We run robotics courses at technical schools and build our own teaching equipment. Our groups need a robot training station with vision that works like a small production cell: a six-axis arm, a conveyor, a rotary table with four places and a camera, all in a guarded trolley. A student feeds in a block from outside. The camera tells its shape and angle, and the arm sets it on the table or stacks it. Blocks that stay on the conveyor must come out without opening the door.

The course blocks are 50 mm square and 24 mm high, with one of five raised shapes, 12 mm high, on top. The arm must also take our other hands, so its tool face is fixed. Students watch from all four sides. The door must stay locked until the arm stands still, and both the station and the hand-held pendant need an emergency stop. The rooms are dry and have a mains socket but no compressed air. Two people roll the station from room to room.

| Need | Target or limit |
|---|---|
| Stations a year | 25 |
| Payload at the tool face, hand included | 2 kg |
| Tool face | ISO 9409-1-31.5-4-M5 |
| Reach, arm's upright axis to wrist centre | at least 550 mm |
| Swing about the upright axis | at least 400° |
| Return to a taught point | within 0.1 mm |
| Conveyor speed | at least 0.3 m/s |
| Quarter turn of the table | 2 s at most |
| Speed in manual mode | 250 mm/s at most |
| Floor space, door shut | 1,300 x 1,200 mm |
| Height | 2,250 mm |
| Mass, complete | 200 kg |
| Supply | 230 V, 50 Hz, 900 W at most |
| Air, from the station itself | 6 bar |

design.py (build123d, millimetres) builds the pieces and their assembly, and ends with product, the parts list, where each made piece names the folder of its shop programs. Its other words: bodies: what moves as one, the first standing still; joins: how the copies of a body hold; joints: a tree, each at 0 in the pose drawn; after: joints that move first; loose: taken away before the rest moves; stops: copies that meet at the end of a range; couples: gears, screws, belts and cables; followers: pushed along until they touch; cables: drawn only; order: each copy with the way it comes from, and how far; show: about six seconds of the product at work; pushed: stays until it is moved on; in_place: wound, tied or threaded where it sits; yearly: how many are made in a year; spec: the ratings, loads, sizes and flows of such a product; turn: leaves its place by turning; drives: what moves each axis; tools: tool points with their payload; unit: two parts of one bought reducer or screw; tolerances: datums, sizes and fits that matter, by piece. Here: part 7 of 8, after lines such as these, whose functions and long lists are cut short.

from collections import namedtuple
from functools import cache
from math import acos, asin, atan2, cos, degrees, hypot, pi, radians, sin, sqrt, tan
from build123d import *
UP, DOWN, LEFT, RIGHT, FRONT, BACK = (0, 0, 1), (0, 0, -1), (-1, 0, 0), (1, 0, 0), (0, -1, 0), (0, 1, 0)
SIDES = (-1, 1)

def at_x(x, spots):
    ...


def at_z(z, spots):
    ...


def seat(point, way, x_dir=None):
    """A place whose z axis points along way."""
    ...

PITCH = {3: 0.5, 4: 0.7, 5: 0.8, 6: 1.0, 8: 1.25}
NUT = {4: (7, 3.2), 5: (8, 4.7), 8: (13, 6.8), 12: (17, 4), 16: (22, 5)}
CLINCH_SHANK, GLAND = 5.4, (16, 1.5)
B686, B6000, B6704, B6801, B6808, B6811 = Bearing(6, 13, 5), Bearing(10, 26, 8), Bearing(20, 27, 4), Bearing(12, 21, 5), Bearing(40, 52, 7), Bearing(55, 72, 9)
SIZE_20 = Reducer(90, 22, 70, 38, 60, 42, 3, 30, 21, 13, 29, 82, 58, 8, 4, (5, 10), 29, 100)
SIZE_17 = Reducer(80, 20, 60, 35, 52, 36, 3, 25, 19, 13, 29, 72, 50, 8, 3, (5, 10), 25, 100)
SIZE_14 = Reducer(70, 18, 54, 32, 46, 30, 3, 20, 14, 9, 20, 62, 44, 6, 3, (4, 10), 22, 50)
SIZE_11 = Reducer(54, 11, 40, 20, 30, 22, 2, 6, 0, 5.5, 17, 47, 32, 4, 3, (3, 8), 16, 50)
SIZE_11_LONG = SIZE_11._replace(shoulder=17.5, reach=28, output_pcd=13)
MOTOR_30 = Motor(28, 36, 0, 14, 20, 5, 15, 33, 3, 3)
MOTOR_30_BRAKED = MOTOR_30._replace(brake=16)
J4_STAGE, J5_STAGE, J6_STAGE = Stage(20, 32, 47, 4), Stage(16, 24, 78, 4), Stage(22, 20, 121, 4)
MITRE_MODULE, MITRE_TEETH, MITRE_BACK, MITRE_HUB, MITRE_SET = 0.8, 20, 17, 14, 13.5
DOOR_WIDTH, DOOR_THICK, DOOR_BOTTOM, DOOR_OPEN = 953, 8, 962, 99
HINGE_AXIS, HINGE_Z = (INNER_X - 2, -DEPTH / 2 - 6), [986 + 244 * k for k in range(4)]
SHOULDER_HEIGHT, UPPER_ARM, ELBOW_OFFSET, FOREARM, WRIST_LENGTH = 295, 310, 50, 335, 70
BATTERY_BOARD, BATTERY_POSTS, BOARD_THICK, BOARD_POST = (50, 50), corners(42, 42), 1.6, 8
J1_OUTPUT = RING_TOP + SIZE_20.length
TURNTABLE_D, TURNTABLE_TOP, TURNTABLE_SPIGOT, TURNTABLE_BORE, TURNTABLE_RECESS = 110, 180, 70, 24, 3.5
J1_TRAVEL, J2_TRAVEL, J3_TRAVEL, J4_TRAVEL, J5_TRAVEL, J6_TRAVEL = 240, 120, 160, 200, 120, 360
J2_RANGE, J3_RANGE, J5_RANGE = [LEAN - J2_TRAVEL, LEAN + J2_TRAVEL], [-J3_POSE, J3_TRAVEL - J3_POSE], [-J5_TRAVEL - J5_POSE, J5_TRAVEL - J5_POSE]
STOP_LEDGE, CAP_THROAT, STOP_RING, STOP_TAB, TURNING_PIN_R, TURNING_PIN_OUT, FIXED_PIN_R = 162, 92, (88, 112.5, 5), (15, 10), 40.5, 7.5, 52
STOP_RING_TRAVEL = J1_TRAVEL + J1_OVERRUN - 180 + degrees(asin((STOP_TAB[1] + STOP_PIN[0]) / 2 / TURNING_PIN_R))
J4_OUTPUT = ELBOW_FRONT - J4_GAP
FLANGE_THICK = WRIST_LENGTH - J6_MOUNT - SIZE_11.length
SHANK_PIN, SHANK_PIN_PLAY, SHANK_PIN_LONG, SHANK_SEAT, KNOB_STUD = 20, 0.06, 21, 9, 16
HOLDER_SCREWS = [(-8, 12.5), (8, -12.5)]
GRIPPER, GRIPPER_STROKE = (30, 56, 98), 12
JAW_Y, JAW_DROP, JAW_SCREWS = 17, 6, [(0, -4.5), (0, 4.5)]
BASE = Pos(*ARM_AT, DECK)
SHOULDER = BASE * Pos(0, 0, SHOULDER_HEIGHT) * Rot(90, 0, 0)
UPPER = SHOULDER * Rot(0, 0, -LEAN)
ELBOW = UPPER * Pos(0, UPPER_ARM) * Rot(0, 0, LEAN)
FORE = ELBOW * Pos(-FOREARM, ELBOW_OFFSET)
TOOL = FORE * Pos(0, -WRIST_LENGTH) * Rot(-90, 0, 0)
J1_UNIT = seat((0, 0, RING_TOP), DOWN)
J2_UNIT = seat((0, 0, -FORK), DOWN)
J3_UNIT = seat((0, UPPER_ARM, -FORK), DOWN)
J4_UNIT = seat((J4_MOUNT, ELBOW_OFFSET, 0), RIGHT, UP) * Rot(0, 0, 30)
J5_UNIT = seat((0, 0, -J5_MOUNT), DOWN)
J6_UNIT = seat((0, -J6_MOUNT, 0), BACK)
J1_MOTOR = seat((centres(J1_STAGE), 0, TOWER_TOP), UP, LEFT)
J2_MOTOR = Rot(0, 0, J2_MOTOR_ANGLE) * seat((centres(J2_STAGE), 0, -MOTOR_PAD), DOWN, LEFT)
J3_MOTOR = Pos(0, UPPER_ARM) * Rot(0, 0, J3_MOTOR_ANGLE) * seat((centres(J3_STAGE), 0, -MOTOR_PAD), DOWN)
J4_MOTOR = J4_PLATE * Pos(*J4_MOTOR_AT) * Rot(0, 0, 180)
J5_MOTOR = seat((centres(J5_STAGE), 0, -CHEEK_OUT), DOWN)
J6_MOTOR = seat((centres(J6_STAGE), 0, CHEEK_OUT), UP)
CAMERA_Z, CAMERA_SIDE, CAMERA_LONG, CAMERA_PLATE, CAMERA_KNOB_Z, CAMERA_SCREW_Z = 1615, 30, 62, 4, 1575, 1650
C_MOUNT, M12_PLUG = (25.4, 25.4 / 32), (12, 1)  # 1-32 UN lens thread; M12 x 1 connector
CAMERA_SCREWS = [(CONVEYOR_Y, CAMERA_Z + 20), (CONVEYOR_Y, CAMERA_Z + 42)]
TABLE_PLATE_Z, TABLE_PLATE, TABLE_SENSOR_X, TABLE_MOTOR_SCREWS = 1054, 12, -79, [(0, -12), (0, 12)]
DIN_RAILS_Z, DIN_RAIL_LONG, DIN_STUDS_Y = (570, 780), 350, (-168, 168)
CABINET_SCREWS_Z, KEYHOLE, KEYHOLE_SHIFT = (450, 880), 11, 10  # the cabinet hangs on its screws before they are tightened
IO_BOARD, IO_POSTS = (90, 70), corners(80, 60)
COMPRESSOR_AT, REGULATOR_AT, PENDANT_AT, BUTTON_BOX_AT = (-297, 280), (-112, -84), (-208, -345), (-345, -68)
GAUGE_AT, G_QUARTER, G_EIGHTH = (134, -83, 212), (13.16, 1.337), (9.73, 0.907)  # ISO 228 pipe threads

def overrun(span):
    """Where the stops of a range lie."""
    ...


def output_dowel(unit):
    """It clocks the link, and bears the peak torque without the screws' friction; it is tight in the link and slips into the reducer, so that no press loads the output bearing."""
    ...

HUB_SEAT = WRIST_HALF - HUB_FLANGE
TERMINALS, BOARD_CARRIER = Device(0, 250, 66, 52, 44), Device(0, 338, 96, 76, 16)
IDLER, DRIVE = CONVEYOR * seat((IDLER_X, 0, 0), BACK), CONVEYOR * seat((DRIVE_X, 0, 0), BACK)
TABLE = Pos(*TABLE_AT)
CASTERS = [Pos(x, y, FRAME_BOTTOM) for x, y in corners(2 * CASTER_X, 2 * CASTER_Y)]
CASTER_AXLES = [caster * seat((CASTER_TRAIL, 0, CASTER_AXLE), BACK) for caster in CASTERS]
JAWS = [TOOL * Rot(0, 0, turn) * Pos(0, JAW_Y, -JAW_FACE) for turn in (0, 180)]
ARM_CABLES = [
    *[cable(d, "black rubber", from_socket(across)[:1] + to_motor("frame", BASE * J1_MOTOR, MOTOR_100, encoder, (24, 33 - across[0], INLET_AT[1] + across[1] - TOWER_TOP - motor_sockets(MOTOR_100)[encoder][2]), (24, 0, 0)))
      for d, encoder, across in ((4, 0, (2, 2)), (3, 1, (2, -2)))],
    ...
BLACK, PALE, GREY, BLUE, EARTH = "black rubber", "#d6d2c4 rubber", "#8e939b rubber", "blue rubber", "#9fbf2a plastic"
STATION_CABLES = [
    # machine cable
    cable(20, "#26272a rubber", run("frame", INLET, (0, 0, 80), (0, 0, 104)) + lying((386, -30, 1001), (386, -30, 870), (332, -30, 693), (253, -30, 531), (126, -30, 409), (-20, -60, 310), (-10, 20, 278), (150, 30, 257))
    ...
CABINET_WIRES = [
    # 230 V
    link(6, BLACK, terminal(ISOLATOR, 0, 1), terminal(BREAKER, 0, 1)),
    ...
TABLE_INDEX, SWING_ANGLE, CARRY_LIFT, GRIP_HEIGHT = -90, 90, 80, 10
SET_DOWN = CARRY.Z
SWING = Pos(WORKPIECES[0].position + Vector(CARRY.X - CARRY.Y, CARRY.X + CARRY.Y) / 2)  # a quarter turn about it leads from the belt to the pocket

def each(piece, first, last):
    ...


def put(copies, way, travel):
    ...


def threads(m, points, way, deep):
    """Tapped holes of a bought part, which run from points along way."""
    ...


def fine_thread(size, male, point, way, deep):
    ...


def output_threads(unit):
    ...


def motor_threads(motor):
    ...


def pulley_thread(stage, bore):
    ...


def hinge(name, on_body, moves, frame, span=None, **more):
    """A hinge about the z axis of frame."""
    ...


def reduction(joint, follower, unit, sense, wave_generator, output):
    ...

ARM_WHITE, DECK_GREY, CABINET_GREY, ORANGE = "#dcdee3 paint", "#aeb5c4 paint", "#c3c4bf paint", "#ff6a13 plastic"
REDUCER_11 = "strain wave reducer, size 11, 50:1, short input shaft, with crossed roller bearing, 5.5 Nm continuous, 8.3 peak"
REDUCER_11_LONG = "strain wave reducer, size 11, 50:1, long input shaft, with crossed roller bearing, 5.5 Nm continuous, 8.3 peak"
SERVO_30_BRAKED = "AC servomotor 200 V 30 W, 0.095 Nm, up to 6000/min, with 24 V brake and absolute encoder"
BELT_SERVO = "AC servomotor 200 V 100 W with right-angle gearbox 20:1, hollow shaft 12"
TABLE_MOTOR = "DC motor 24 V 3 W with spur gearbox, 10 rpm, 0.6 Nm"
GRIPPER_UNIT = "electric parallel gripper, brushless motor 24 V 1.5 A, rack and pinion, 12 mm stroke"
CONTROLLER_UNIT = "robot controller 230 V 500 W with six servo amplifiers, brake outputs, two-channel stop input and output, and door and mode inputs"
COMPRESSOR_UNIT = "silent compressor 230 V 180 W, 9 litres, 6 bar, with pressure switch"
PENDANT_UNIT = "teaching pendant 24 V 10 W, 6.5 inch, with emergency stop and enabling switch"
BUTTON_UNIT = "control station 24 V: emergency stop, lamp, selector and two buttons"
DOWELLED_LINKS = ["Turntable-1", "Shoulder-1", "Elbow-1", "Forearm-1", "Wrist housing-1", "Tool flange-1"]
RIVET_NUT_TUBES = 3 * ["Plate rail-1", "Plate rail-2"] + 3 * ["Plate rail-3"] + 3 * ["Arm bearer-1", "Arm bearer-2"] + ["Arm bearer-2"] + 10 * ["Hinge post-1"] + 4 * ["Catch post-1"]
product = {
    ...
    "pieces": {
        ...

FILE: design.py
        "J5 circular spline": {"bought": REDUCER_11, "finish": "steel", "material": "ductile iron", "grams": 94, "threads": output_threads(SIZE_11)},
        "J5 wave generator": {"bought": REDUCER_11, "finish": "steel", "material": "steel C45"},
        "Size 11 flange screw": {"bought": "ISO4762 M3x16"},
        "J5 output screw": {"bought": "ISO4762 M3x10"},
        "J5 motor stator": {"bought": SERVO_30_BRAKED, "finish": "black paint", "material": "electrical steel M270-35A", "grams": 105, "threads": motor_threads(MOTOR_30_BRAKED)},
        "J5 motor rotor": {"bought": SERVO_30_BRAKED, "finish": "steel", "material": "steel C45", "grams": 28},
        "J5 motor brake": {"bought": SERVO_30_BRAKED, "finish": "blackened steel", "material": "mild steel S235", "grams": 55},
        "J5 motor encoder": {"bought": SERVO_30_BRAKED, "finish": "#a01c1c plastic", "material": "PBT-GF30", "grams": 20},
        "Small motor plate": {"folder": "small_motor_plate", "material": "mild steel S235", "finish": "zinc steel"},
        "Pulley 16 x 5": {"bought": "timing pulley 3GT, 16 teeth, bore 5, flanged", "finish": "anodised aluminium", "material": "aluminium 6061-T6", "threads": pulley_thread(J5_STAGE, MOTOR_30_BRAKED.shaft)},
        "Pulley 24 x 6": {"bought": "timing pulley 3GT, 24 teeth, bore 6", "finish": "anodised aluminium", "material": "aluminium 6061-T6", "threads": pulley_thread(J5_STAGE, SIZE_11.shaft)},
        "J5 belt": {"bought": "timing belt 234-3GT-4", "finish": "black rubber", "material": "rubber CR"},
        "Pulley 22 x 5": {"bought": "timing pulley 3GT, 22 teeth, bore 5, flanged", "finish": "anodised aluminium", "material": "aluminium 6061-T6", "threads": pulley_thread(J6_STAGE, MOTOR_30.shaft)},
        "Pulley 20 x 6": {"bought": "timing pulley 3GT, 20 teeth, bore 6", "finish": "anodised aluminium", "material": "aluminium 6061-T6", "threads": pulley_thread(J6_STAGE, B686.bore)},
        "J6 belt": {"bought": "timing belt 363-3GT-4", "finish": "black rubber", "material": "rubber CR"},
        "Dowel 4": {"bought": "ISO2338 4x10"},
        "Forearm cheek": {"folder": "forearm_cheek", "material": "aluminium 6061-T6", "finish": ARM_WHITE},
        "Forearm cheek screw": {"bought": "ISO10642 M4x12"},
        "Wrist bearing inner ring": {"bought": "sealed ball bearing 6704-2RS", "finish": "steel", "material": "bearing steel 100Cr6", "grams": 2.4},
        "Wrist bearing outer ring": {"bought": "sealed ball bearing 6704-2RS", "finish": "steel", "material": "bearing steel 100Cr6", "grams": 3.6},
        "Air outlet": {"bought": "push-in bulkhead block, 4 x 4 mm, in line", "finish": "black plastic", "material": "PBT-GF30", "grams": 14},
        "Near forearm cover": {"folder": "near_forearm_cover", "material": "PA12", "finish": ARM_WHITE},
        "Far forearm cover": {"folder": "far_forearm_cover", "material": "PA12", "finish": ARM_WHITE},
        "Forearm cover screw": {"bought": "ISO4762 M3x16"},
        "Forearm lid": {"folder": "forearm_lid", "material": "aluminium 5052-H32", "finish": "#c4c7cd paint"},
        "Wrist housing": {"folder": "wrist_housing", "material": "aluminium 6061-T6", "finish": ARM_WHITE},
        "Wrist stop pin": {"bought": "hardened and ground dowel pin ISO 8734, 4 m6 x 10", "finish": "steel", "material": "bearing steel 100Cr6"},
        "Wrist hub": {"folder": "wrist_hub", "material": "steel C45", "finish": "blackened steel"},
        "Wrist hub screw": {"bought": "ISO10642 M3x10"},
        "Mitre bearing inner ring": {"bought": "BEARING 686"},
        "Mitre bearing outer ring": {"bought": "BEARING 686"},
        "Mitre shaft": {"folder": "mitre_shaft", "material": "steel C45", "finish": "steel"},
        "Mitre shim": {"bought": "shim ring DIN 988, 6 x 12 x 0.5", "finish": "steel", "material": "spring steel"},
        "Mitre gear": {"bought": "hardened mitre gear, module 0.8, 20 teeth, bore 6", "finish": "blackened steel", "material": "case-hardening steel 16MnCr5", "threads": threads(3, [(MITRE_HUB / 2, 0, MITRE_SET)], LEFT, 4)},
        "J6 flexspline": {"bought": REDUCER_11_LONG, "finish": "steel", "material": "alloy steel 42CrMo4", "grams": 72},
        "J6 output bearing": {"bought": REDUCER_11_LONG, "finish": "blackened steel", "material": "bearing steel 100Cr6", "grams": 63},
        "J6 output seal": {"bought": REDUCER_11_LONG, "finish": "black rubber", "material": "rubber NBR", "grams": 1},
        "J6 circular spline": {"bought": REDUCER_11_LONG, "finish": "steel", "material": "ductile iron", "grams": 96, "threads": output_threads(SIZE_11_LONG)},
        "J6 wave generator": {"bought": REDUCER_11_LONG, "finish": "steel", "material": "steel C45"},
        "Wrist cap": {"folder": "wrist_cap", "material": "aluminium 6061-T6", "finish": "anodised aluminium"},
        "Wrist cap screw": {"bought": "ISO4762 M3x12"},
        "Wrist seal": {"bought": "shaft seal 40 x 47 x 4", "finish": "black rubber", "material": "rubber NBR", "grams": 3},
        "Tool flange": {"folder": "tool_flange", "material": "steel C45", "finish": "nickel steel"},
        "J6 output screw": {"bought": "ISO4762 M3x8"},
        "Tool shank": {"folder": "tool_shank", "material": "aluminium 6061-T6", "finish": "anodised aluminium"},
        "Tool shank screw": {"bought": "ISO4762 M5x16"},
        "Gripper holder": {"folder": "gripper_holder", "material": "aluminium 6061-T6", "finish": "anodised aluminium"},
        "Holder screw": {"bought": "ISO4762 M3x12"},
        "Star knob": {"bought": "star knob with M5 x 16 stud", "finish": "black plastic", "material": "PA6", "grams": 7, "threads": [{"male": True, "d": 5, "pitch": PITCH[5], "from": [0, 0, 0], "to": [0, 0, -KNOB_STUD]}]},
        "Gripper body": {"bought": GRIPPER_UNIT, "finish": "#c9ccd2 paint", "material": "aluminium 6061-T6", "grams": 380, "threads": threads(3, at_z(0, HOLDER_SCREWS), DOWN, 8)},
        "Gripper jaw": {"bought": GRIPPER_UNIT, "finish": "steel", "material": "case-hardening steel 16MnCr5", "grams": 25, "threads": threads(3, at_z(-JAW_DROP, JAW_SCREWS), UP, 8)},
        "Finger": {"folder": "finger", "material": "aluminium 6061-T6", "finish": "anodised aluminium"},
        "Finger screw": {"bought": "ISO4762 M3x12"},
        "Finger pad": {"folder": "finger_pad", "material": "rubber NBR", "finish": "black rubber"},
        "Suction tool": {"folder": "suction_tool", "material": "acetal (POM)", "finish": "#26272b plastic"},
        "Suction knob": {"bought": "star knob with M5 x 20 stud", "finish": "black plastic", "material": "PA6", "grams": 8, "threads": [{"male": True, "d": 5, "pitch": PITCH[5], "from": [0, 0, 0], "to": [0, 0, -20]}]},
        "Cup fitting": {"bought": "suction cup 20 with M5 stem", "finish": "brass", "material": "brass C360", "grams": 10, "threads": [{"male": True, "d": 5, "pitch": PITCH[5], "from": [0, 0, 0], "to": [0, 0, -6]}]},
        "Suction cup": {"bought": "suction cup 20 with M5 stem", "finish": "black rubber", "material": "rubber NBR", "grams": 2},
        "Ejector": {"bought": "vacuum ejector with solenoid valve 24 V 1 W", "finish": "aluminium", "material": "aluminium 6061-T6", "grams": 80},
        "Ejector screw": {"bought": "ISO4762 M4x10"},
        "Conveyor beam": {"folder": "conveyor_beam", "material": "aluminium 6063-T6", "finish": "anodised aluminium"},
        "Conveyor leg": {"folder": "conveyor_leg", "material": "aluminium 6063-T6", "finish": "anodised aluminium"},
        "Leg foot screw": {"bought": "ISO4762 M5x16"},
        "Slot nut": {"bought": "slot nut M5, slot 8", "finish": "zinc steel", "material": "mild steel S235", "threads": threads(5, [(0, 0, -0.5)], DOWN, 5.8)},
        "Leg washer": {"bought": "large washer ISO 7093, M5", "finish": "zinc steel", "material": "mild steel S235"},
        "Leg screw": {"bought": "ISO4762 M5x30"},
        "Idler plate": {"folder": "idler_plate", "material": "aluminium 6061-T6", "finish": "anodised aluminium"},
        "Drive plate": {"folder": "drive_plate", "material": "aluminium 6061-T6", "finish": "anodised aluminium"},
        "Motor end plate": {"folder": "motor_end_plate", "material": "aluminium 6061-T6", "finish": "anodised aluminium"},
        "End plate screw": {"bought": "ISO7380 M5x16"},
        "Idler axle": {"folder": "idler_axle", "material": "stainless steel 303", "finish": "stainless steel"},
        "Idler roller": {"folder": "idler_roller", "material": "aluminium 6061-T6", "finish": "aluminium"},
        "Idler bearing inner ring": {"bought": "BEARING 6000"},
        "Idler bearing outer ring": {"bought": "BEARING 6000"},
        "Drive roller": {"folder": "drive_roller", "material": "aluminium 6061-T6", "finish": "aluminium"},
        "Drive bearing inner ring": {"bought": "BEARING 6801"},
        "Drive bearing outer ring": {"bought": "BEARING 6801"},
        "Drive key": {"bought": "parallel key DIN 6885 A 4 x 4 x 20", "finish": "steel", "material": "steel C45"},
        "Belt gearmotor": {"bought": BELT_SERVO, "finish": "#8a8d92 paint", "material": "aluminium A380", "grams": 850},
        "Belt gear output": {"bought": BELT_SERVO, "finish": "steel", "material": "steel C45", "grams": 110},
        "Gearmotor screw": {"bought": "ISO4762 M4x45"},
        "Conveyor belt": {"bought": "endless flat belt 50 x 2 x 1510", "finish": "#33363b rubber", "material": "TPU"},
        "Fence": {"folder": "fence", "material": "aluminium 6061-T6", "finish": "aluminium"},
        "Bracket screw": {"bought": "ISO7380 M5x10"},
        "Sensor bracket": {"folder": "eye_bracket", "material": "aluminium 5052-H32", "finish": "aluminium"},
        "Sensor spacer": {"bought": "spacer sleeve 5.3 x 15 x 10", "finish": "aluminium", "material": "aluminium 6061-T6"},
        "Sensor bracket screw": {"bought": "ISO7380 M5x20"},
        "Belt sensor": {"bought": "diffuse photoelectric sensor M12, 24 V 20 mA, PNP", "finish": "nickel", "material": "brass C360", "grams": 25, "threads": [{"male": True, "d": 12, "pitch": 1, "from": [0, 0, 0], "to": [0, 0, -34]}]},
        "Sensor nut": {"bought": "sensor nut M12 x 1", "finish": "nickel", "material": "brass C360", "threads": [{"male": False, "d": 12, "pitch": 1, "from": [0, 0, 0], "to": [0, 0, NUT[12][1]]}]},
        "Slot clip": {"bought": "cable holder clip, slot 8", "finish": "black plastic", "material": "PA6", "grams": 3},
        "Infeed chute": {"folder": "infeed_chute", "material": "stainless steel 304", "finish": "brushed stainless steel"},
        "Outfeed chute": {"folder": "outfeed_chute", "material": "stainless steel 304", "finish": "brushed stainless steel"},
        "Bin": {"bought": "small parts bin 120 x 100 x 96", "finish": "#1f4f8f plastic", "material": "PP", "grams": 90},
        "Infeed screw": {"bought": "ISO7380 M4x16"},
        "Outfeed screw": {"bought": "ISO7380 M4x18"},
        "Chute nut": {"bought": "ISO10511 M4"},
        "Camera post": {"folder": "camera_post", "material": "aluminium 6063-T6", "finish": "anodised aluminium"},
        "Profile end screw": {"bought": "ISO7380 M8x20"},
        "Camera foot": {"folder": "camera_foot", "material": "aluminium 6063-T6", "finish": "aluminium"},
        "Camera foot screw": {"bought": "ISO7380 M5x12"},
        "Camera plate": {"folder": "camera_plate", "material": "aluminium 5052-H32", "finish": "aluminium"},
        "Camera knob": {"bought": "star knob with M5 x 12 stud", "finish": "black plastic", "material": "PA6", "grams": 7, "threads": [{"male": True, "d": 5, "pitch": PITCH[5], "from": [0, 0, 0], "to": [0, 0, -12]}]},
        "Camera plate screw": {"bought": "ISO7380 M5x12"},
        "Camera": {"bought": "vision camera 640 x 480, C-mount, PoE 48 V 6 W", "finish": "#f2d200 paint", "material": "zinc", "grams": 110, "threads": threads(3, [(CAMERA_SIDE / 2, 0, z - CAMERA_Z) for _, z in CAMERA_SCREWS], LEFT, 6) + [fine_thread(C_MOUNT, False, (0, 0, 0), UP, 6), fine_thread(M12_PLUG, False, (0, 0, CAMERA_LONG), DOWN, 9)]},
        "Camera lens": {"bought": "C-mount lens 12 mm f/1.4", "finish": "black paint", "material": "aluminium 6061-T6", "grams": 55, "threads": [fine_thread(C_MOUNT, True, (0, 0, 0), UP, 4)]},
        "Camera plug": {"bought": "M12 Ethernet plug, X-coded", "finish": "black plastic", "material": "PA6", "grams": 20, "threads": [fine_thread(M12_PLUG, True, (0, 0, CAMERA_LONG), DOWN, 7)]},
        "Table foot": {"folder": "table_foot", "material": "aluminium 6061-T6", "finish": "anodised aluminium"},
        "Table foot screw": {"bought": "ISO4762 M5x16"},
        "Table post": {"folder": "table_post", "material": "aluminium 6063-T6", "finish": "anodised aluminium"},
        "Table post screw": {"bought": "ISO4762 M5x18"},
        "Post clip": {"bought": "cable holder clip, slot 6", "finish": "black plastic", "material": "PA6", "grams": 3},
        "Table plate": {"folder": "table_plate", "material": "aluminium 6061-T6", "finish": "aluminium"},
        "Table plate screw": {"bought": "ISO10642 M5x20"},
        "Table gearmotor": {"bought": TABLE_MOTOR, "finish": "steel", "material": "mild steel S235", "grams": 170, "threads": threads(3, at_z(0, TABLE_MOTOR_SCREWS), DOWN, 7)},
        "Table shaft": {"bought": TABLE_MOTOR, "finish": "steel", "material": "steel C45", "grams": 10},
        "Table motor screw": {"bought": "ISO10642 M3x10"},
        "Table hub": {"folder": "table_hub", "material": "aluminium 6061-T6", "finish": "aluminium"},
        "Table bearing inner ring": {"bought": "sealed ball bearing 6808-2RS", "finish": "steel", "material": "bearing steel 100Cr6", "grams": 13},
        "Table bearing outer ring": {"bought": "sealed ball bearing 6808-2RS", "finish": "steel", "material": "bearing steel 100Cr6", "grams": 20},
        "Table set screw": {"bought": "ISO4026 M4x12"},
        "Table disc": {"folder": "table_disc", "material": "aluminium 6061-T6", "finish": "#33363d anodised aluminium"},
        "Table disc screw": {"bought": "ISO10642 M4x16"},
        "Table pin": {"bought": "ISO2338 8x16"},
        "Table sensor": {"bought": "inductive sensor M12, range 4 mm, 24 V 10 mA, PNP", "finish": "nickel", "material": "brass C360", "grams": 25, "threads": [{"male": True, "d": 12, "pitch": 1, "from": [0, 0, 0], "to": [0, 0, -34]}]},
        "Nest": {"folder": "nest", "material": "PETG", "finish": ORANGE},
        "Nest screw": {"bought": "ISO4762 M4x12"},
        "Workpiece": {"folder": "workpiece", "material": "PETG", "finish": "#2c2e34 plastic"},
        "Circle shape": {"folder": "circle_shape", "material": "PETG", "finish": ORANGE},
        "Square shape": {"folder": "square_shape", "material": "PETG", "finish": ORANGE},
        "Star shape": {"folder": "star_shape", "material": "PETG", "finish": ORANGE},
        "Cross shape": {"folder": "cross_shape", "material": "PETG", "finish": ORANGE},
        "Triangle shape": {"folder": "triangle_shape", "material": "PETG", "finish": ORANGE},
        "Upright": {"folder": "upright", "material": "aluminium 6063-T6", "finish": "anodised aluminium"},
        "Spring nut": {"bought": "slot nut M5 with sprung ball, slot 8", "finish": "zinc steel", "material": "mild steel S235", "threads": threads(5, [(0, 0, -0.5)], DOWN, 5.8)},
        "Cabinet body": {"folder": "cabinet_body", "material": "steel DC01", "finish": CABINET_GREY},
        "Cabinet end": {"folder": "cabinet_end", "material": "steel DC01", "finish": CABINET_GREY},
        "Cable entry": {"bought": "cable entry plate with gripping membranes, 12 ways, 5 pierced", "finish": "black rubber", "material": "TPE", "grams": 25},
        "Top cable entry": {"bought": "cable entry plate with gripping membranes, 12 ways, 11 pierced", "finish": "black rubber", "material": "TPE", "grams": 25},
        "Cabinet lid": {"folder": "cabinet_lid", "material": "steel DC01", "finish": CABINET_GREY},
        "Clinch nut": {"bought": "CLINCH M4"},
        "Lid screw": {"bought": "ISO7380 M4x6"},
        "Gland": {"bought": "GLAND M16", "finish": "black plastic"},
        "Gland nut": {"bought": "gland lock nut M16 x 1.5", "finish": "black plastic", "material": "PA6", "threads": [fine_thread(GLAND, False, (0, 0, 0), UP, NUT[16][1])]},
        "DIN rail": {"bought": "DIN rail EN 60715, 35 x 7.5 x 350", "finish": "zinc steel", "material": "galvanised steel DX51D"},
        "Rail stud": {"bought": "STUD M4x8"},
        "Rail nut": {"bought": "ISO4032 M4"},
        "Isolator": {"bought": "main switch, 2 poles, 230 V 25 A, DIN rail clip", "finish": "light grey plastic", "material": "PA6 V0", "grams": 150},
        "Breaker": {"bought": "circuit breaker C10 with 30 mA residual current trip, 2 poles, 230 V, DIN rail clip", "finish": "light grey plastic", "material": "PA6 V0", "grams": 220},
        "Mains filter": {"bought": "mains filter 230 V 10 A, DIN rail clip", "finish": "grey plastic", "material": "PA6 V0", "grams": 300},
        "Contactor": {"bought": "safety contactor 9 A, 3 poles and a mirror contact, coil 24 V 3 W, DIN rail clip", "finish": "dark grey plastic", "material": "PA6 V0", "grams": 330},
        "Power supply": {"bought": "power supply 230 V to 24 V 5 A, DIN rail clip", "finish": "grey plastic", "material": "PA6 V0", "grams": 600},
        "Safety relay": {"bought": "two-channel safety relay 24 V 2 W, DIN rail clip", "finish": "yellow plastic", "material": "PA6 V0", "grams": 180},
        "Door relay": {"bought": "two-channel guard relay 24 V 2 W with timed lock output, DIN rail clip", "finish": "yellow plastic", "material": "PA6 V0", "grams": 180},
        "Belt drive": {"bought": "servo drive 230 V 100 W with safe torque off, DIN rail clip", "finish": "dark grey plastic", "material": "PA6 V0", "grams": 800},
        "Network switch": {"bought": "Ethernet switch with PoE, 24 V 10 W, DIN rail clip", "finish": "black plastic", "material": "PA6 V0", "grams": 300},
        "Earth bar": {"bought": "earth terminal blocks, 14 clamps, DIN rail clip", "finish": EARTH, "material": "PA6 V0", "grams": 150},
        "Terminals": {"bought": "terminal blocks with bridges, 14 clamps, 24 A, DIN rail clip", "finish": "grey plastic", "material": "PA6 V0", "grams": 130},
        "Board carrier": {"bought": "board carrier, DIN rail clip", "finish": "green plastic", "material": "PA6 V0", "grams": 60, "threads": threads(3, at_x(BOARD_CARRIER.deep, IO_POSTS), LEFT, 7)},
        "Interface board spacer": {"bought": "hexagon spacer M3 x 8 with stud", "finish": "brass", "material": "brass C360", "threads": [*threads(3, [(0, 0, BOARD_POST)], DOWN, 6), {"male": True, "d": 3, "pitch": PITCH[3], "from": [0, 0, 0], "to": [0, 0, -5]}]},
        "Interface board": {"folder": "interface_board", "material": "FR4", "finish": "green plastic"},
        "Wiring duct": {"bought": "wiring duct 40 x 45 x 550", "finish": "#6d6f70 plastic", "material": "PVC"},
        "Earth lug": {"bought": "ring terminal for the earth wire, M4", "finish": "tin", "material": "copper"},
        "Earth washer": {"bought": "toothed lock washer DIN 6798 A, M4", "finish": "zinc steel", "material": "spring steel"},
        "Frame earth screw": {"bought": "ISO7380 M4x12"},
        "Earth screw": {"bought": "ISO7380 M4x6"},
        "Lid earth stud": {"bought": "STUD M4x8"},
        "Lid earth nut": {"bought": "ISO4032 M4"},
        "Cabinet earth stud": {"bought": "ISO7380 M5x10"},
        "Cabinet earth lug": {"bought": "ring terminal for the earth wire, M5", "finish": "tin", "material": "copper"},
        "Cabinet earth washer": {"bought": "toothed lock washer DIN 6798 A, M5", "finish": "zinc steel", "material": "spring steel"},
        "Earth nut": {"bought": "ISO4032 M5"},
        "Mains plug": {"bought": "mains plug CEE 7/7, 230 V 16 A, moulded on its cord", "finish": "black plastic", "material": "PVC", "grams": 50},
        "Controller": {"bought": CONTROLLER_UNIT, "finish": "#3a3d47 paint", "material": "steel DC01", "grams": 12200},
        "Controller motor plug": {"bought": CONTROLLER_UNIT, "finish": "#b4532a plastic", "material": "PA6 V0", "grams": 120},
        "Controller signal plug": {"bought": CONTROLLER_UNIT, "finish": "nickel", "material": "zinc", "grams": 45},
        "Compressor": {"bought": COMPRESSOR_UNIT, "finish": "black paint", "material": "steel DC01", "grams": 17400, "threads": [fine_thread(G_QUARTER, False, (*REGULATOR_AT, 166), DOWN, 12), fine_thread(G_EIGHTH, False, GAUGE_AT, BACK, 9)]},
        "Regulator": {"bought": "filter regulator G1/4 with gauge, 0 to 8 bar", "finish": "aluminium", "material": "zinc", "grams": 450, "threads": [fine_thread(G_QUARTER, True, (*REGULATOR_AT, 166), DOWN, 9)]},
        "Tank gauge": {"bought": "pressure gauge 44, G1/8, 0 to 10 bar", "finish": "white plastic", "material": "ABS", "grams": 40, "threads": [fine_thread(G_EIGHTH, True, (0, 0, 0), DOWN, 7)]},
        "Pendant": {"bought": PENDANT_UNIT, "finish": "#4a5566 plastic", "material": "ABS", "grams": 1150},
        "Pendant screen": {"bought": PENDANT_UNIT, "finish": "#e4e8f2 plastic", "material": "glass", "grams": 80},
        "Button box base": {"bought": BUTTON_UNIT, "finish": "black plastic", "material": "PC", "grams": 150},
        "Button box lid": {"bought": BUTTON_UNIT, "finish": "#d8d8d2 plastic", "material": "PC", "grams": 260},
        "Power lamp": {"bought": BUTTON_UNIT, "finish": "#fff2d8 plastic", "material": "PC", "grams": 25},
        "Mode selector": {"bought": BUTTON_UNIT, "finish": "black plastic", "material": "PC", "grams": 25},
        "Door button": {"bought": BUTTON_UNIT, "finish": "#6a1030 plastic", "material": "PC", "grams": 25},
        "Cycle button": {"bought": BUTTON_UNIT, "finish": "#0b4a3a plastic", "material": "PC", "grams": 25},
        "Box stop collar": {"bought": BUTTON_UNIT, "finish": "#f2c500 plastic", "material": "PC", "grams": 15},
        "Box stop button": {"bought": BUTTON_UNIT, "finish": "#d3202c plastic", "material": "PC", "grams": 20},
        "Pendant stop collar": {"bought": PENDANT_UNIT, "finish": "#f2c500 plastic", "material": "PC", "grams": 15},
        "Pendant stop button": {"bought": PENDANT_UNIT, "finish": "#d3202c plastic", "material": "PC", "grams": 20},
    },
    "bodies": {
        "frame": ["Catch post-1"],
        "caster 1": ["Caster fork-1"],
        "wheel 1": ["Caster wheel-1", "Caster tyre-1"],
        "caster 2": ["Caster fork-2"],
        "wheel 2": ["Caster wheel-2", "Caster tyre-2"],
        "caster 3": ["Caster fork-3"],
        "wheel 3": ["Caster wheel-3", "Caster tyre-3"],
        "caster 4": ["Caster fork-4"],
        "wheel 4": ["Caster wheel-4", "Caster tyre-4"],
        "door": ["Door-1", *each("Hinge door leaf", 1, 4), *each("Hinge door screw", 1, 8), *each("Hinge washer", 1, 8), *each("Hinge nut", 1, 8), "Handle-1", "Handle washer-1",
            "Handle washer-2", "Handle screw-1", "Handle screw-2", "Strike-1", "Strike screw-1", "Strike screw-2", "Key foot-1", "Key-1", "Key foot-2", "Key-2", *each("Key screw", 1, 4)],
        "stop ring": ["Stop ring-1"],
        "shoulder": ["Size 20 circular spline-1", "Output dowel 5-1", "Output dowel 5-2", "Stop pin-2", "Turntable-1", *each("J1 output screw", 1, 8), "Dowel 5-1", "Shoulder-1", *each("Shoulder screw", 1, 4), "Neck cover-1", "Neck cover-2",
            *each("Short cover screw", 1, 8), "Size 20 circular spline-2", *each("J2 output screw", 1, 8), "Fork bearing outer ring-1"],
        "J1 input": ["Size 20 wave generator-1", "Pulley 48 x 30-1", "Set screw-2"],
        "J1 rotor": ["J1 motor rotor-1", "Pulley 32 x 8-1", "Set screw-1"],
        "upper arm": ["Upper arm-1", "Size 20 flexspline-2", "Size 20 output bearing-2", "Size 20 output seal-2", *each("Size 20 flange screw", 9, 16), "J2 motor stator-1", "J2 motor brake-1",
            "J2 motor encoder-1", "Large motor plate-2", *each("Large motor screw", 5, 8), *each("Large plate screw", 5, 8), "J2 belt-1", "Size 17 flexspline-1",
            "Size 17 output bearing-1", "Size 17 output seal-1", *each("J3 flange screw", 1, 8), "J3 motor stator-1", "J3 motor brake-1", "J3 motor encoder-1", "Large motor plate-3",
            *each("Large motor screw", 9, 12), *each("Large plate screw", 9, 12), "J3 belt-1", "Fork bearing inner ring-1", "Fork bearing inner ring-2", "Trunnion-1", "Trunnion-2",
            *each("Trunnion screw", 1, 8), "Dowel 5-2", "Dowel 5-3", "Upper arm cheek-1", "Stop pin-3", "Stop pin-4", *each("Cheek screw", 1, 4), "Loom clip-1", "Loom clip-2", "Loom clip screw-1",
            "Loom clip screw-2", "Upper arm cover-1", "Upper arm cover-2", *each("Cover screw", 9, 24), "Cable clip-1", "Cable clip-2", "Clip screw-1", "Clip screw-2"],
        "J2 input": ["Size 20 wave generator-2", "Pulley 60 x 30-1", "Set screw-4"],
        "J2 rotor": ["J2 motor rotor-1", "Pulley 20 x 8-1", "Set screw-3"],
        "elbow": ["Size 17 circular spline-1", "Output dowel 5-3", *each("J3 output screw", 1, 8), "Fork bearing outer ring-2", "Elbow-1", "Size 14 flexspline-1", "Size 14 output bearing-1",
            "Size 14 output seal-1", *each("J4 flange screw", 1, 6), "J4 motor stator-1", "J4 motor encoder-1", "J4 motor plate-1", *each("Small motor screw", 1, 4),
            "Small plate screw-1", "Small plate screw-2", "J4 belt-1", "Elbow cover-1", *each("Insert", 1, 4), *each("Elbow cover screw", 1, 4)],
        "J3 input": ["Size 17 wave generator-1", "Pulley 40 x 25-1", "Set screw-6"],
        "J3 rotor": ["J3 motor rotor-1", "Pulley 20 x 8-2", "Set screw-5"],
        "forearm": ["Size 14 circular spline-1", "Output dowel 4-1", *each("J4 output screw", 1, 6), "Forearm-1", *each("Nose plug", 1, 6), "J5 flexspline-1", "J5 output bearing-1", "J5 output seal-1",
            *each("Size 11 flange screw", 1, 4), "J5 motor stator-1", "J5 motor brake-1", "J5 motor encoder-1", "Small motor plate-1", *each("Small motor screw", 5, 8),
            "Small plate screw-3", "Small plate screw-4", "J5 belt-1", "30 W motor stator-1", "30 W motor brake-1", "30 W motor encoder-1", "Small motor plate-2", *each("Small motor screw", 9, 12),
            "Small plate screw-5", "Small plate screw-6", "J6 belt-1", "Dowel 4-1", "Dowel 4-2", "Forearm cheek-1", *each("Forearm cheek screw", 1, 4), "Wrist bearing outer ring-1",
            "Air outlet-1", "Cover screw-25", "Cover screw-26", "Near forearm cover-1", "Far forearm cover-1", *each("Forearm cover screw", 1, 8), "Forearm lid-1",
            *each("Short cover screw", 9, 12)],
        "J4 input": ["Size 14 wave generator-1", "Pulley 32 x 20-1", "Set screw-8"],
        "J4 rotor": ["J4 motor rotor-1", "Pulley 20 x 5-1", "Set screw-7"],
        "wrist": ["J5 circular spline-1", "Output dowel 3-1", "Wrist stop pin-1", *each("J5 output screw", 1, 4), "Wrist bearing inner ring-1", "Wrist housing-1", "Wrist hub-1", *each("Wrist hub screw", 1, 4),
            "Mitre bearing outer ring-1", "Mitre bearing outer ring-2", "J6 flexspline-1", "J6 output bearing-1", "J6 output seal-1", *each("Size 11 flange screw", 5, 8),
            "Wrist cap-1", *each("Wrist cap screw", 1, 4), "Wrist seal-1"],
        "J5 input": ["J5 wave generator-1", "Pulley 24 x 6-1", "Set screw-10"],
        "J5 rotor": ["J5 motor rotor-1", "Pulley 16 x 5-1", "Set screw-9"],
        "J6 rotor": ["30 W motor rotor-1", "Pulley 22 x 5-1", "Set screw-11"],
        "mitre shaft": ["Pulley 20 x 6-1", "Set screw-12", "Mitre bearing inner ring-1", "Mitre bearing inner ring-2", "Mitre shaft-1", "Mitre gear-1", "Set screw-13"],
        "J6 input": ["Mitre shim-1", "Mitre gear-2", "Set screw-14", "J6 wave generator-1"],
        "flange": ["J6 circular spline-1", "Output dowel 3-2", "Tool flange-1", *each("J6 output screw", 1, 4), "Dowel 5-4", "Tool shank-1", *each("Tool shank screw", 1, 4), "Gripper holder-1",
            "Holder screw-1", "Holder screw-2", "Star knob-1", "Star knob-2", "Gripper body-1"],
        "rear jaw": ["Gripper jaw-1", "Finger-1", "Finger screw-1", "Finger screw-2", "Finger pad-1"],
        "front jaw": ["Gripper jaw-2", "Finger-2", "Finger screw-3", "Finger screw-4", "Finger pad-2"],
        "idler roller": ["Idler roller-1", "Idler bearing outer ring-1", "Idler bearing outer ring-2"],
        "drive roller": ["Drive roller-1", "Drive bearing inner ring-1", "Drive bearing inner ring-2", "Drive key-1", "Belt gear output-1"],
        "table": ["Table shaft-1", "Table hub-1", "Table bearing inner ring-1", "Table set screw-1", "Table disc-1", *each("Table disc screw", 1, 3), *each("Table pin", 1, 4), "Workpiece-3", "Star shape-1",
            "Workpiece-4", "Cross shape-1", "Workpiece-5", "Triangle shape-1"],
        "workpiece": ["Workpiece-1", "Circle shape-1"],
    },
    "joins": [
        # The frame is TIG welded, and so are the cabinet's ends.
        *[[rail_, post_, "weld"] for k, pair in enumerate((("Catch post-1", "Rear post-1"), ("Hinge post-1", "Rear post-2"))) for rail_ in each("Side rail", 3 * k + 1, 3 * k + 3) for post_ in pair],
        *[[rail_, post_, "weld"] for rail_ in ("Plate rail-1", "Plate rail-3") for post_ in ("Catch post-1", "Hinge post-1")],
        *[[rail_, post_, "weld"] for rail_ in ("Plate rail-2", "Cross rail-2", "Cross rail-3") for post_ in ("Rear post-1", "Rear post-2")],
        *[["Cross rail-1", rail_, "weld"] for rail_ in ("Side rail-1", "Side rail-4")],
        *[[bearer, rail_, "weld"] for bearer in ("Arm bearer-1", "Arm bearer-2") for rail_ in ("Side rail-2", "Side rail-5")],
        *[[strip, post_, "weld"] for strip, post_ in zip(each("Guard strip", 1, 6), ("Catch post-1", "Rear post-1", "Hinge post-1", "Rear post-2", "Rear post-1", "Rear post-2"))],
        *[[plate, rail_, "weld"] for plate, pair in zip(each("Caster plate", 1, 4), (("Side rail-1", "Plate rail-1"), ("Side rail-1", "Plate rail-2"), ("Side rail-4", "Plate rail-1"), ("Side rail-4", "Plate rail-2"))) for rail_ in pair],
        *[[end, "Cabinet body-1", "weld"] for end in ("Cabinet end-1", "Cabinet end-2")],
        *[[cap, post_, "press"] for cap, post_ in zip(each("Post cap", 1, 4), ("Catch post-1", "Rear post-1", "Hinge post-1", "Rear post-2"))],
        # Rivet nuts give the 2 mm tube walls a full thread, and clinch nuts and studs the cabinet's sheet.
        *[[nut, tube, "crimp"] for nut, tube in zip(each("Rivet nut", 1, 30), RIVET_NUT_TUBES)],
        *[[insert, "Cabinet body-1", "press"] for insert in each("Clinch nut", 1, 4) + each("Rail stud", 1, 4)],
        ["Lid earth stud-1", "Cabinet lid-1", "press"],
        *[[grommet, "Deck-1", "snap"] for grommet in ("Large grommet-1", "Small grommet-1", "Small grommet-2")],
        *[[entry, end, "snap"] for entry, end in zip(("Cable entry-1", "Top cable entry-1"), ("Cabinet end-1", "Cabinet end-2"))],
        # The cable clips twist into their slots, and the cabinet's devices spring onto their rails by clips of their own
        *[[clip, "Conveyor beam-1", "clamp"] for clip in ("Slot clip-1", "Slot clip-2")], ["Post clip-1", "Table post-2", "clamp"],
        *[[device, "DIN rail-2", "clamp"] for device in ("Isolator-1", "Breaker-1", "Mains filter-1", "Contactor-1", "Power supply-1", "Safety relay-1", "Door relay-1")],
        *[[device, "DIN rail-1", "clamp"] for device in ("Belt drive-1", "Network switch-1", "Earth bar-1", "Terminals-1", "Board carrier-1")],
        ["Machine plug-1", "Machine socket-1", "snap"],
        # The reducers locate J2, J3 and J5, so the bearings opposite them are tight on their journals and float in their seats; so does the drive roller's front one.
        ["Fork bearing inner ring-1", "Trunnion-1", "press"], ["Fork bearing inner ring-2", "Trunnion-2", "press"], ["Wrist bearing inner ring-1", "Wrist hub-1", "press"], ["Wrist seal-1", "Wrist cap-1", "press"],
        ["Mitre bearing inner ring-1", "Mitre shaft-1", "press"], ["Mitre bearing inner ring-2", "Mitre shaft-1", "press"], ["Table bearing inner ring-1", "Table hub-1", "press"],
        ["Idler bearing outer ring-1", "Idler roller-1", "press"], ["Idler bearing outer ring-2", "Idler roller-1", "press"], ["Idler bearing inner ring-1", "Idler axle-1", "press"], ["Idler bearing inner ring-2", "Idler axle-1", "press"],
        ["Drive bearing outer ring-2", "Motor end plate-1", "press"], ["Drive bearing inner ring-1", "Drive roller-1", "press"], ["Drive bearing inner ring-2", "Drive roller-1", "press"],
        ["Dowel 5-1", "Turntable-1", "press"], ["Dowel 5-4", "Tool shank-1", "press"],
        *[[dowel, "Deck-1", "press"] for dowel in each("Deck dowel", 1, 3)],
        *[[dowel, link_, "press"] for dowel, link_ in zip([*each("Output dowel 5", 1, 3), "Output dowel 4-1", *each("Output dowel 3", 1, 2)], DOWELLED_LINKS)],
        *[[pin, link_, "press"] for pin, link_ in zip([*each("Stop pin", 1, 4), "Wrist stop pin-1"], ("Base cap-1", "Turntable-1", "Upper arm cheek-1", "Upper arm cheek-1", "Wrist housing-1"))],
        *[[dowel, "Upper arm-1", "press"] for dowel in ("Dowel 5-2", "Dowel 5-3")],
        *[[dowel, "Forearm-1", "press"] for dowel in ("Dowel 4-1", "Dowel 4-2")],
        *[[plug, "Forearm-1", "press"] for plug in each("Nose plug", 1, 6)],
        # The inserts are melted into the cover with a hot tip
        *[[insert, "Elbow cover-1", "press"] for insert in each("Insert", 1, 4)],
        *[[pin, "Table disc-1", "press"] for pin in each("Table pin", 1, 4)],
        ["Finger pad-1", "Finger-1", "glue"], ["Finger pad-2", "Finger-2", "glue"],
        *[[token, piece, "glue"] for token, piece in zip(("Circle shape-1", "Square shape-1", "Star shape-1", "Cross shape-1", "Triangle shape-1"), each("Workpiece", 1, 5))],
        ["Workpiece-2", "Nest-1", "rests"], *[[piece, "Table disc-1", "rests"] for piece in each("Workpiece", 3, 5)],
        ["Suction tool-1", "Deck-1", "rests"], *[[unit, "Shelf-1", "rests"] for unit in ("Controller-1", "Compressor-1", "Pendant-1", "Button box base-1", "Mains plug-1")],
    ],

    # The arm's ranges are kept by the controller; the hard stops of J1, J2, J3 and J5 lie their overrun beyond them.
    "joints": [
        hinge("J1", "frame", "shoulder", BASE * Pos(0, 0, J1_OUTPUT), [-J1_TRAVEL, J1_TRAVEL]),
        hinge("stop ring", "frame", "stop ring", BASE * Pos(0, 0, STOP_LEDGE), [-STOP_RING_TRAVEL, STOP_RING_TRAVEL]),
        hinge("J2", "shoulder", "upper arm", SHOULDER, J2_RANGE),
        hinge("J3", "upper arm", "elbow", ELBOW, J3_RANGE),
        hinge("J4", "elbow", "forearm", ELBOW * seat((J4_OUTPUT, ELBOW_OFFSET, 0), LEFT), [-J4_TRAVEL, J4_TRAVEL]),
        hinge("J5", "forearm", "wrist", FORE, J5_RANGE),
        hinge("J6", "wrist", "flange", TOOL * seat((0, 0, FLANGE_THICK), DOWN), [-J6_TRAVEL, J6_TRAVEL]),
        hinge("J1 input", "frame", "J1 input", BASE * J1_UNIT),
        hinge("J2 input", "upper arm", "J2 input", UPPER * J2_UNIT),
        hinge("J3 input", "upper arm", "J3 input", UPPER * J3_UNIT),
        hinge("J4 input", "elbow", "J4 input", ELBOW * J4_UNIT),
        hinge("J5 input", "forearm", "J5 input", FORE * J5_UNIT),
        hinge("J6 input", "wrist", "J6 input", FORE * J6_UNIT),
        hinge("mitre shaft", "wrist", "mitre shaft", FORE * Pos(0, 0, HUB_SEAT)),
        hinge("J1 rotor", "frame", "J1 rotor", BASE * J1_MOTOR),
        hinge("J2 rotor", "upper arm", "J2 rotor", UPPER * J2_MOTOR),
        hinge("J3 rotor", "upper arm", "J3 rotor", UPPER * J3_MOTOR),
        hinge("J4 rotor", "elbow", "J4 rotor", ELBOW * J4_MOTOR),
        hinge("J5 rotor", "forearm", "J5 rotor", FORE * J5_MOTOR),
        hinge("J6 rotor", "forearm", "J6 rotor", FORE * J6_MOTOR),
        {"name": "grip", "type": "slide", "on": "flange", "moves": "rear jaw", "at": JAWS[0].position, "axis": FRONT, "range": [0, GRIPPER_STROKE / 2]},
        {"name": "front jaw", "type": "slide", "on": "flange", "moves": "front jaw", "at": JAWS[1].position, "axis": BACK, "range": [0, GRIPPER_STROKE / 2]},
        hinge("belt", "frame", "drive roller", DRIVE),
        hinge("idler", "frame", "idler roller", IDLER),
        hinge("table", "frame", "table", TABLE * Pos(0, 0, TABLE_PLATE_Z)),
        {"name": "workpiece", "type": "turn-slide", "on": "frame", "moves": "workpiece", "at": SWING.position, "axis": UP, "loose": True,
         "range": {"slide": [SET_DOWN, CARRY_LIFT], "turn": [0, SWING_ANGLE]}, "after": {"workpiece.slide": CARRY_LIFT, "workpiece.turn": SWING_ANGLE, "table": TABLE_INDEX}},
        # The door swings freely, and when shut the magnetic catch holds it
        hinge("door", "frame", "door", Pos(*HINGE_AXIS, HINGE_Z[1]), [-DOOR_OPEN, 185 - DOOR_OPEN], holds_by="hand"),
        *[hinge(f"swivel {k}", "frame", f"caster {k}", caster, holds_by=[f"Caster fork-{k}", f"Caster top-{k}"]) for k, caster in enumerate(CASTERS, 1)],
        *[hinge(f"wheel {k}", f"caster {k}", f"wheel {k}", axle, holds_by=[f"Caster wheel-{k}", f"Caster fork-{k}"]) for k, axle in enumerate(CASTER_AXLES, 1)],
    ],
    "stops": [
        {"joint": "door", "at": -DOOR_OPEN, "between": ["Strike-1", "Catch-1"]},
        *[{"joint": "stop ring", "at": side * STOP_RING_TRAVEL, "between": ["Stop ring-1", "Stop pin-1"]} for side in SIDES],
        *[{"joint": "J2", "at": end, "between": ["Stop pin-3", "Shoulder-1"]} for end in overrun(J2_RANGE)],
        *[{"joint": "J3", "at": end, "between": ["Elbow-1", "Stop pin-4"]} for end in overrun(J3_RANGE)],
        *[{"joint": "J5", "at": end, "between": ["Wrist stop pin-1", "Forearm cheek-1"]} for end in overrun(J5_RANGE)],
    ],
    "followers": [{"joint": "stop ring", "between": ["Stop ring-1", "Stop pin-2"], "pushed": True}],
    "couples": [
        reduction("J1", "J1 input", SIZE_20, -1, "Size 20 wave generator-1", "Size 20 circular spline-1"),
        reduction("J2", "J2 input", SIZE_20, 1, "Size 20 wave generator-2", "Size 20 flexspline-2"),
        reduction("J3", "J3 input", SIZE_17, -1, "Size 17 wave generator-1", "Size 17 circular spline-1"),
        reduction("J4", "J4 input", SIZE_14, -1, "Size 14 wave generator-1", "Size 14 circular spline-1"),
        reduction("J5", "J5 input", SIZE_11, -1, "J5 wave generator-1", "J5 circular spline-1"),
        reduction("J6", "J6 input", SIZE_11_LONG, -1, "J6 wave generator-1", "J6 circular spline-1"),
        {"follows": "mitre shaft", "drive": "J6 input", "ratio": 1, "between": ["Mitre gear-1", "Mitre gear-2"]},
        {"follows": "J1 rotor", "drive": "J1 input", "between": ["Pulley 32 x 8-1", "Pulley 48 x 30-1"], "belt": "J1 belt-1"},
        {"follows": "J2 rotor", "drive": "J2 input", "between": ["Pulley 20 x 8-1", "Pulley 60 x 30-1"], "belt": "J2 belt-1"},
        {"follows": "J3 rotor", "drive": "J3 input", "between": ["Pulley 20 x 8-2", "Pulley 40 x 25-1"], "belt": "J3 belt-1"},
        {"follows": "J4 rotor", "drive": "J4 input", "between": ["Pulley 20 x 5-1", "Pulley 32 x 20-1"], "belt": "J4 belt-1"},
        {"follows": "J5 rotor", "drive": "J5 input", "between": ["Pulley 16 x 5-1", "Pulley 24 x 6-1"], "belt": "J5 belt-1"},
        {"follows": "J6 rotor", "drive": "mitre shaft", "between": ["Pulley 22 x 5-1", "Pulley 20 x 6-1"], "belt": "J6 belt-1"},
        {"follows": "front jaw", "drive": "grip", "ratio": 1, "between": ["Gripper jaw-2", "Gripper jaw-1"], "unit": True},
        {"follows": "idler", "drive": "belt", "between": ["Idler roller-1", "Drive roller-1"], "belt": "Conveyor belt-1"},
    ],
    # Each axis of the arm is rated at the lower of what its motor gives through belt and reducer, and what the reducer bears.
    "drives": [
        {"joint": "J1", "by": ["J1 motor stator-1", "J1 motor rotor-1"], "rated": 36, "peak": 100, "speed": 225},
        {"joint": "J2", "by": ["J2 motor stator-1", "J2 motor rotor-1"], "rated": 64, "peak": 107, "speed": 105, "brake": True},
        {"joint": "J3", "by": ["J3 motor stator-1", "J3 motor rotor-1"], "rated": 37, "peak": 70, "speed": 165, "brake": True},
        {"joint": "J4", "by": ["J4 motor stator-1", "J4 motor rotor-1"], "rated": 5.3, "peak": 16, "speed": 412},
        {"joint": "J5", "by": ["J5 motor stator-1", "J5 motor rotor-1"], "rated": 4.2, "peak": 8.3, "speed": 450, "brake": True},
        {"joint": "J6", "by": ["30 W motor stator-1", "30 W motor rotor-1"], "rated": 2.5, "peak": 7.5, "speed": 720, "with": "J5", "brake": True},
        {"joint": "grip", "by": ["Gripper body-1", "Gripper jaw-1"], "rated": 60, "peak": 90, "speed": 30},
        {"joint": "belt", "by": ["Belt gearmotor-1", "Belt gear output-1"], "rated": 2.5, "peak": 2.5, "speed": 900},
        {"joint": "table", "by": ["Table gearmotor-1", "Table shaft-1"], "rated": 0.6, "peak": 1.5, "speed": 60},
    ],
    "tools": [{"on": "Tool flange-1", "at": TOOL.position, "payload_kg": 2}],
    # Supply: 230 V 10 A from the mains plug, through isolator, residual current breaker and filter to the terminals, which feed the controller (500 W), the compressor (180 W),
    # the 24 V 5 A power supply and the belt's servo drive (100 W, its torque capped at half). Every 230 V lead leaves the cabinet by a gland.
    # Each earth wire has a clamp of its own on the earth bar; those of frame, deck, arm, cabinet and lid end on seats that are masked from the paint, and the motors are earthed by a core of their leads.
    # 24 V feeds the two relays, the network switch (which gives the camera 48 V PoE) and the interface board (fuse 3 A).
    # The controller's six amplifiers (200 V, 3 A peak each), its 24 V brake outputs (J2, J3, J5, J6) and its encoder inputs reach the arm by the machine cable;
    # from the base's socket each motor has a power lead, with its brake cores, and an encoder lead. The battery board (fuse 0.1 A) gives the encoders 3.6 V when the mains is off.
    # The interface board switches the table motor (24 V 0.13 A), the ejector's valve and the four lamps for the controller's outputs, passes on the gripper's supply (24 V 1.5 A)
    # and signals, lights the box's lamp, and brings the two sensors and the cycle button to the controller's inputs. The belt drive and the camera talk to the controller by Ethernet.
    # The stops of the button box and of the pendant, whose contacts the controller passes out, lie in series in both channels of the safety relay. Either one opens the controller's
    # stop input, takes both safe torque off inputs from the belt drive and drops the contactor, which breaks both leads of the table motor; its mirror contact lies in the relay's reset loop.
    # The door relay watches the two interlocks, whose contacts lie in series. It stops belt and table in the same way, and opens the controller's door input. Each interlock is locked by a spring: the door button
    # stops the cycle, and the relay feeds both solenoids 1 s later, when the arm stands. The mode selector goes to the controller's mode input: in manual mode the door input is
    # passed over while the pendant's enabling switch is held, at 250 mm/s at most. The arm's four air lines are spare, for air tools.
    "cables": [*ARM_CABLES, *STATION_CABLES, *CABINET_WIRES],
    # The recess that centres the turntable on the reducer is bored in one set-up with the dowel's hole, since both go on at once.
    "tolerances": {"Turntable": {"datums": [(0, TURNTABLE_D / 2 - 4, J1_OUTPUT), (0, SIZE_20.spigot / 2, J1_OUTPUT + 2)],
                                 "features": [{"at": (0, SIZE_20.spigot / 2, J1_OUTPUT + 2), "position": 0.02}, {"at": (*output_dowel(SIZE_20)[0], J1_OUTPUT + 2), "position": 0.02}]}},
    # The arm's screws are of class 12.9; they and all set screws go in with thread locker, and the mitre gears are greased.
    # A timing belt is endless: it is laid over its pulleys with the motor slid in, and the motor is drawn back to tension it before its plate's screws are tightened
    "order": [
        {"put": ["Catch post-1"]},
        put([*each("Side rail", 1, 3)], BACK, 50),
        put(["Rear post-1"], BACK, 50),
        put([*each("Plate rail", 1, 3), *each("Cross rail", 1, 3), "Arm bearer-1", "Arm bearer-2"], RIGHT, 50),
        {"group": "right side", "steps": [
            {"put": ["Hinge post-1"]},
            put([*each("Side rail", 4, 6)], BACK, 50),
            put(["Rear post-2"], BACK, 50)]},
        put(["@right side"], RIGHT, 50),
        put(["Guard strip-1", "Guard strip-2"], RIGHT, 30),
        put(["Guard strip-3", "Guard strip-4"], LEFT, 30),
        put(["Guard strip-5", "Guard strip-6"], FRONT, 30),
        put([*each("Caster plate", 1, 4)], DOWN, 30),
        put([*each("Post cap", 1, 4)], UP, 30),
        put([*each("Rivet nut", 1, 13)], UP, 15),
        put([*each("Rivet nut", 14, 16)], DOWN, 15),
        put([*each("Rivet nut", 17, 24)], FRONT, 15),
        put(["Rivet nut-25", "Rivet nut-26"], LEFT, 15),
        put([*each("Rivet nut", 27, 30)], RIGHT, 15),
        put(["Caster top-1", "Caster fork-1", "Caster wheel-1", "Caster tyre-1"], DOWN, 30),
        put(["Caster top-2", "Caster fork-2", "Caster wheel-2", "Caster tyre-2"], DOWN, 30),
        put(["Caster top-3", "Caster fork-3", "Caster wheel-3", "Caster tyre-3"], DOWN, 30),
        put(["Caster top-4", "Caster fork-4", "Caster wheel-4", "Caster tyre-4"], DOWN, 30),
        put([*each("Caster screw", 1, 16)], DOWN, 100),
        put([*each("Caster nut", 1, 16)], UP, 20),
        {"put": ["Shelf-1"], "path": [[0, 0, 20], [0, -1050, 0]]},
        put([*each("Shelf screw", 1, 6)], UP, 30),
        {"group": "upright 1", "steps": [
            {"put": ["Upright-1"]},
            put(["Spring nut-1", "Spring nut-3", "Spring nut-5", "Spring nut-6"], UP, 600)]},
        put(["@upright 1"], UP, 900),
        {"group": "upright 2", "steps": [
            {"put": ["Upright-2"]},
            put(["Spring nut-2", "Spring nut-4"], UP, 600)]},
        put(["@upright 2"], UP, 900),
        put(["Profile end screw-2", "Profile end screw-3"], DOWN, 30),
        put(["Deck-1"], FRONT, 1050),
        put([*each("Deck screw", 1, 7), "Profile end screw-4", "Profile end screw-5"], UP, 30),
        put(["Large grommet-1", "Small grommet-1", "Small grommet-2"], UP, 20),
        put([*each("Deck dowel", 1, 3)], UP, 15),
        put(["Earth lug-1", "Earth lug-2"], DOWN, 10),
        put(["Earth washer-1", "Earth washer-2"], DOWN, 10),
        put(["Frame earth screw-1", "Earth screw-1"], DOWN, 120),
        put(["Cable hanger-1", "Cable hanger-2"], DOWN, 20),
        put(["Hanger screw-1", "Hanger screw-2"], DOWN, 50),
        {"group": "cabinet", "steps": [
            {"put": ["Cabinet body-1"]},
            put([*each("Clinch nut", 1, 4)], LEFT, 10),
            put([*each("Rail stud", 1, 4)], LEFT, 15),
            put(["Cabinet end-1"], DOWN, 20),
            put(["Cabinet end-2"], UP, 20),
            put(["Cable entry-1"], UP, 20),
            put(["Top cable entry-1"], DOWN, 20),
            put([*each("Gland", 1, 5)], LEFT, 20),
            put([*each("Gland nut", 1, 5)], RIGHT, 20),
            put(["Cabinet earth stud-1"], LEFT, 30),
            put(["Cabinet earth lug-1"], RIGHT, 200),
            put(["Cabinet earth washer-1"], RIGHT, 200),
            put(["Earth nut-1"], RIGHT, 200)]},
        put([*each("Bracket screw", 5, 8)], RIGHT, 30),
        {"put": ["@cabinet"], "path": [[0, KEYHOLE_SHIFT, 0], [250, 0, 0]]},
        {"group": "lower rail", "steps": [
            {"put": ["DIN rail-1"]},
            put(["Belt drive-1", "Network switch-1", "Earth bar-1", "Terminals-1", "Board carrier-1"], BACK, DIN_RAIL_LONG),
            put([*each("Interface board spacer", 1, 4)], RIGHT, 30),
            put(["Interface board-1"], RIGHT, 30),
            put([*each("Board screw", 9, 12)], RIGHT, 30)]},
        put(["@lower rail"], RIGHT, 250),
        {"group": "upper rail", "steps": [
            {"put": ["DIN rail-2"]},
            put(["Isolator-1", "Breaker-1", "Mains filter-1", "Contactor-1", "Power supply-1", "Safety relay-1", "Door relay-1"], BACK, DIN_RAIL_LONG)]},
        put(["@upper rail"], RIGHT, 250),
        put([*each("Rail nut", 1, 4)], RIGHT, 30),
        {"group": "cabinet lid", "steps": [
            {"put": ["Cabinet lid-1"]},
            put(["Lid earth stud-1"], RIGHT, 15),
            put(["Earth lug-4"], LEFT, 20),
            put(["Earth washer-4"], LEFT, 20),
            put(["Lid earth nut-1"], LEFT, 20)]},
        put(["@cabinet lid"], RIGHT, 60),
        put([*each("Lid screw", 1, 4)], RIGHT, 30),
        put(["Wiring duct-1"], LEFT, 60),
        put(["Bracket screw-9", "Bracket screw-10"], LEFT, 60),
        {"group": "arm base", "steps": [
            {"put": ["Base-1"]},
            {"group": "battery pack", "steps": [
                {"put": ["Battery cover-1"]},
                put([*each("Battery board spacer", 1, 4)], FRONT, 20),
                put([*each("Board screw", 1, 4)], BACK, 30),
                put(["Battery board-1"], FRONT, 20),
                put([*each("Board screw", 5, 8)], FRONT, 30)]},
            put(["@battery pack"], BACK, 50),
            put([*each("Cover screw", 5, 8)], BACK, 30),
            put(["Machine socket-1", "Air inlet-1"], RIGHT, 30),
            put([*each("Socket screw", 1, 6)], RIGHT, 30),
            put(["Earth lug-3"], RIGHT, 30),
            put(["Earth washer-3"], RIGHT, 30),
            put(["Earth screw-2"], RIGHT, 30),
            put(["Base cap-1"], UP, 30),
            put([*each("Base cap screw", 1, 10)], UP, 30),
            put(["Stop pin-1"], UP, 35),
            {"group": "J1 reducer", "steps": [
                {"put": ["Size 20 flexspline-1", "Size 20 output bearing-1", "Size 20 output seal-1", "Size 20 circular spline-1", "Size 20 wave generator-1"]},
                put(["Pulley 48 x 30-1"], DOWN, 40),
                put(["Set screw-2"], RIGHT, 10)]},
            put(["@J1 reducer"], UP, 100),
            put([*each("Size 20 flange screw", 1, 8)], UP, 60),
            {"group": "J1 motor", "steps": [
                {"put": ["J1 motor stator-1", "J1 motor rotor-1", "J1 motor encoder-1"]},
                put(["Large motor plate-1"], UP, 30),
                put([*each("Large motor screw", 1, 4)], UP, 30),
                put(["Pulley 32 x 8-1"], UP, 30),
                put(["Set screw-1"], LEFT, 10)]},
            put(["@J1 motor"], UP, 130),
            put([*each("Large plate screw", 1, 4)], UP, 30),
            {"put": ["J1 belt-1"], "in_place": "wound"},
            put(["Base hatch-1"], DOWN, 20),
            put([*each("Hatch screw", 1, 6)], DOWN, 20),
            put(["Blanking screw-1", "Blanking screw-2"], FRONT, 20),
            put(["J1 motor cover-1"], RIGHT, 80),
            put(["Cover screw-1", "Cover screw-2"], FRONT, 30),
            put(["Cover screw-3", "Cover screw-4"], BACK, 30),
            put(["Stop ring-1"], UP, 30),
            {"group": "turntable", "steps": [
                {"put": ["Turntable-1"]},
                put(["Output dowel 5-1"], DOWN, 15),
                put(["Stop pin-2"], DOWN, 20)]},
            put(["@turntable"], UP, 30),
            put([*each("J1 output screw", 1, 8)], UP, 30),
            put(["Dowel 5-1"], UP, 20)]},
        put(["@arm base"], UP, 900),
        {"put": ["Base bolt-1", "Base bolt-3"], "path": [[0, 0, 79], [0, -60, 0]]},
        {"put": ["Base bolt-2", "Base bolt-4"], "path": [[0, 0, 79], [0, 60, 0]]},
        put([*each("Base sleeve", 1, 4)], DOWN, 70),
        put([*each("Base washer", 1, 4)], DOWN, 20),
        put([*each("Base nut", 1, 4)], DOWN, 20),
        {"group": "shoulder", "steps": [
            {"put": ["Shoulder-1"]},
            put(["Output dowel 5-2"], BACK, 50)]},
        put(["@shoulder"], UP, 30),
        put([*each("Shoulder screw", 1, 4)], UP, 30),
        put(["Neck cover-1"], FRONT, 30),
        put(["Neck cover-2"], BACK, 30),
        put([*each("Short cover screw", 1, 4)], BACK, 30),
        put([*each("Short cover screw", 5, 8)], FRONT, 30),
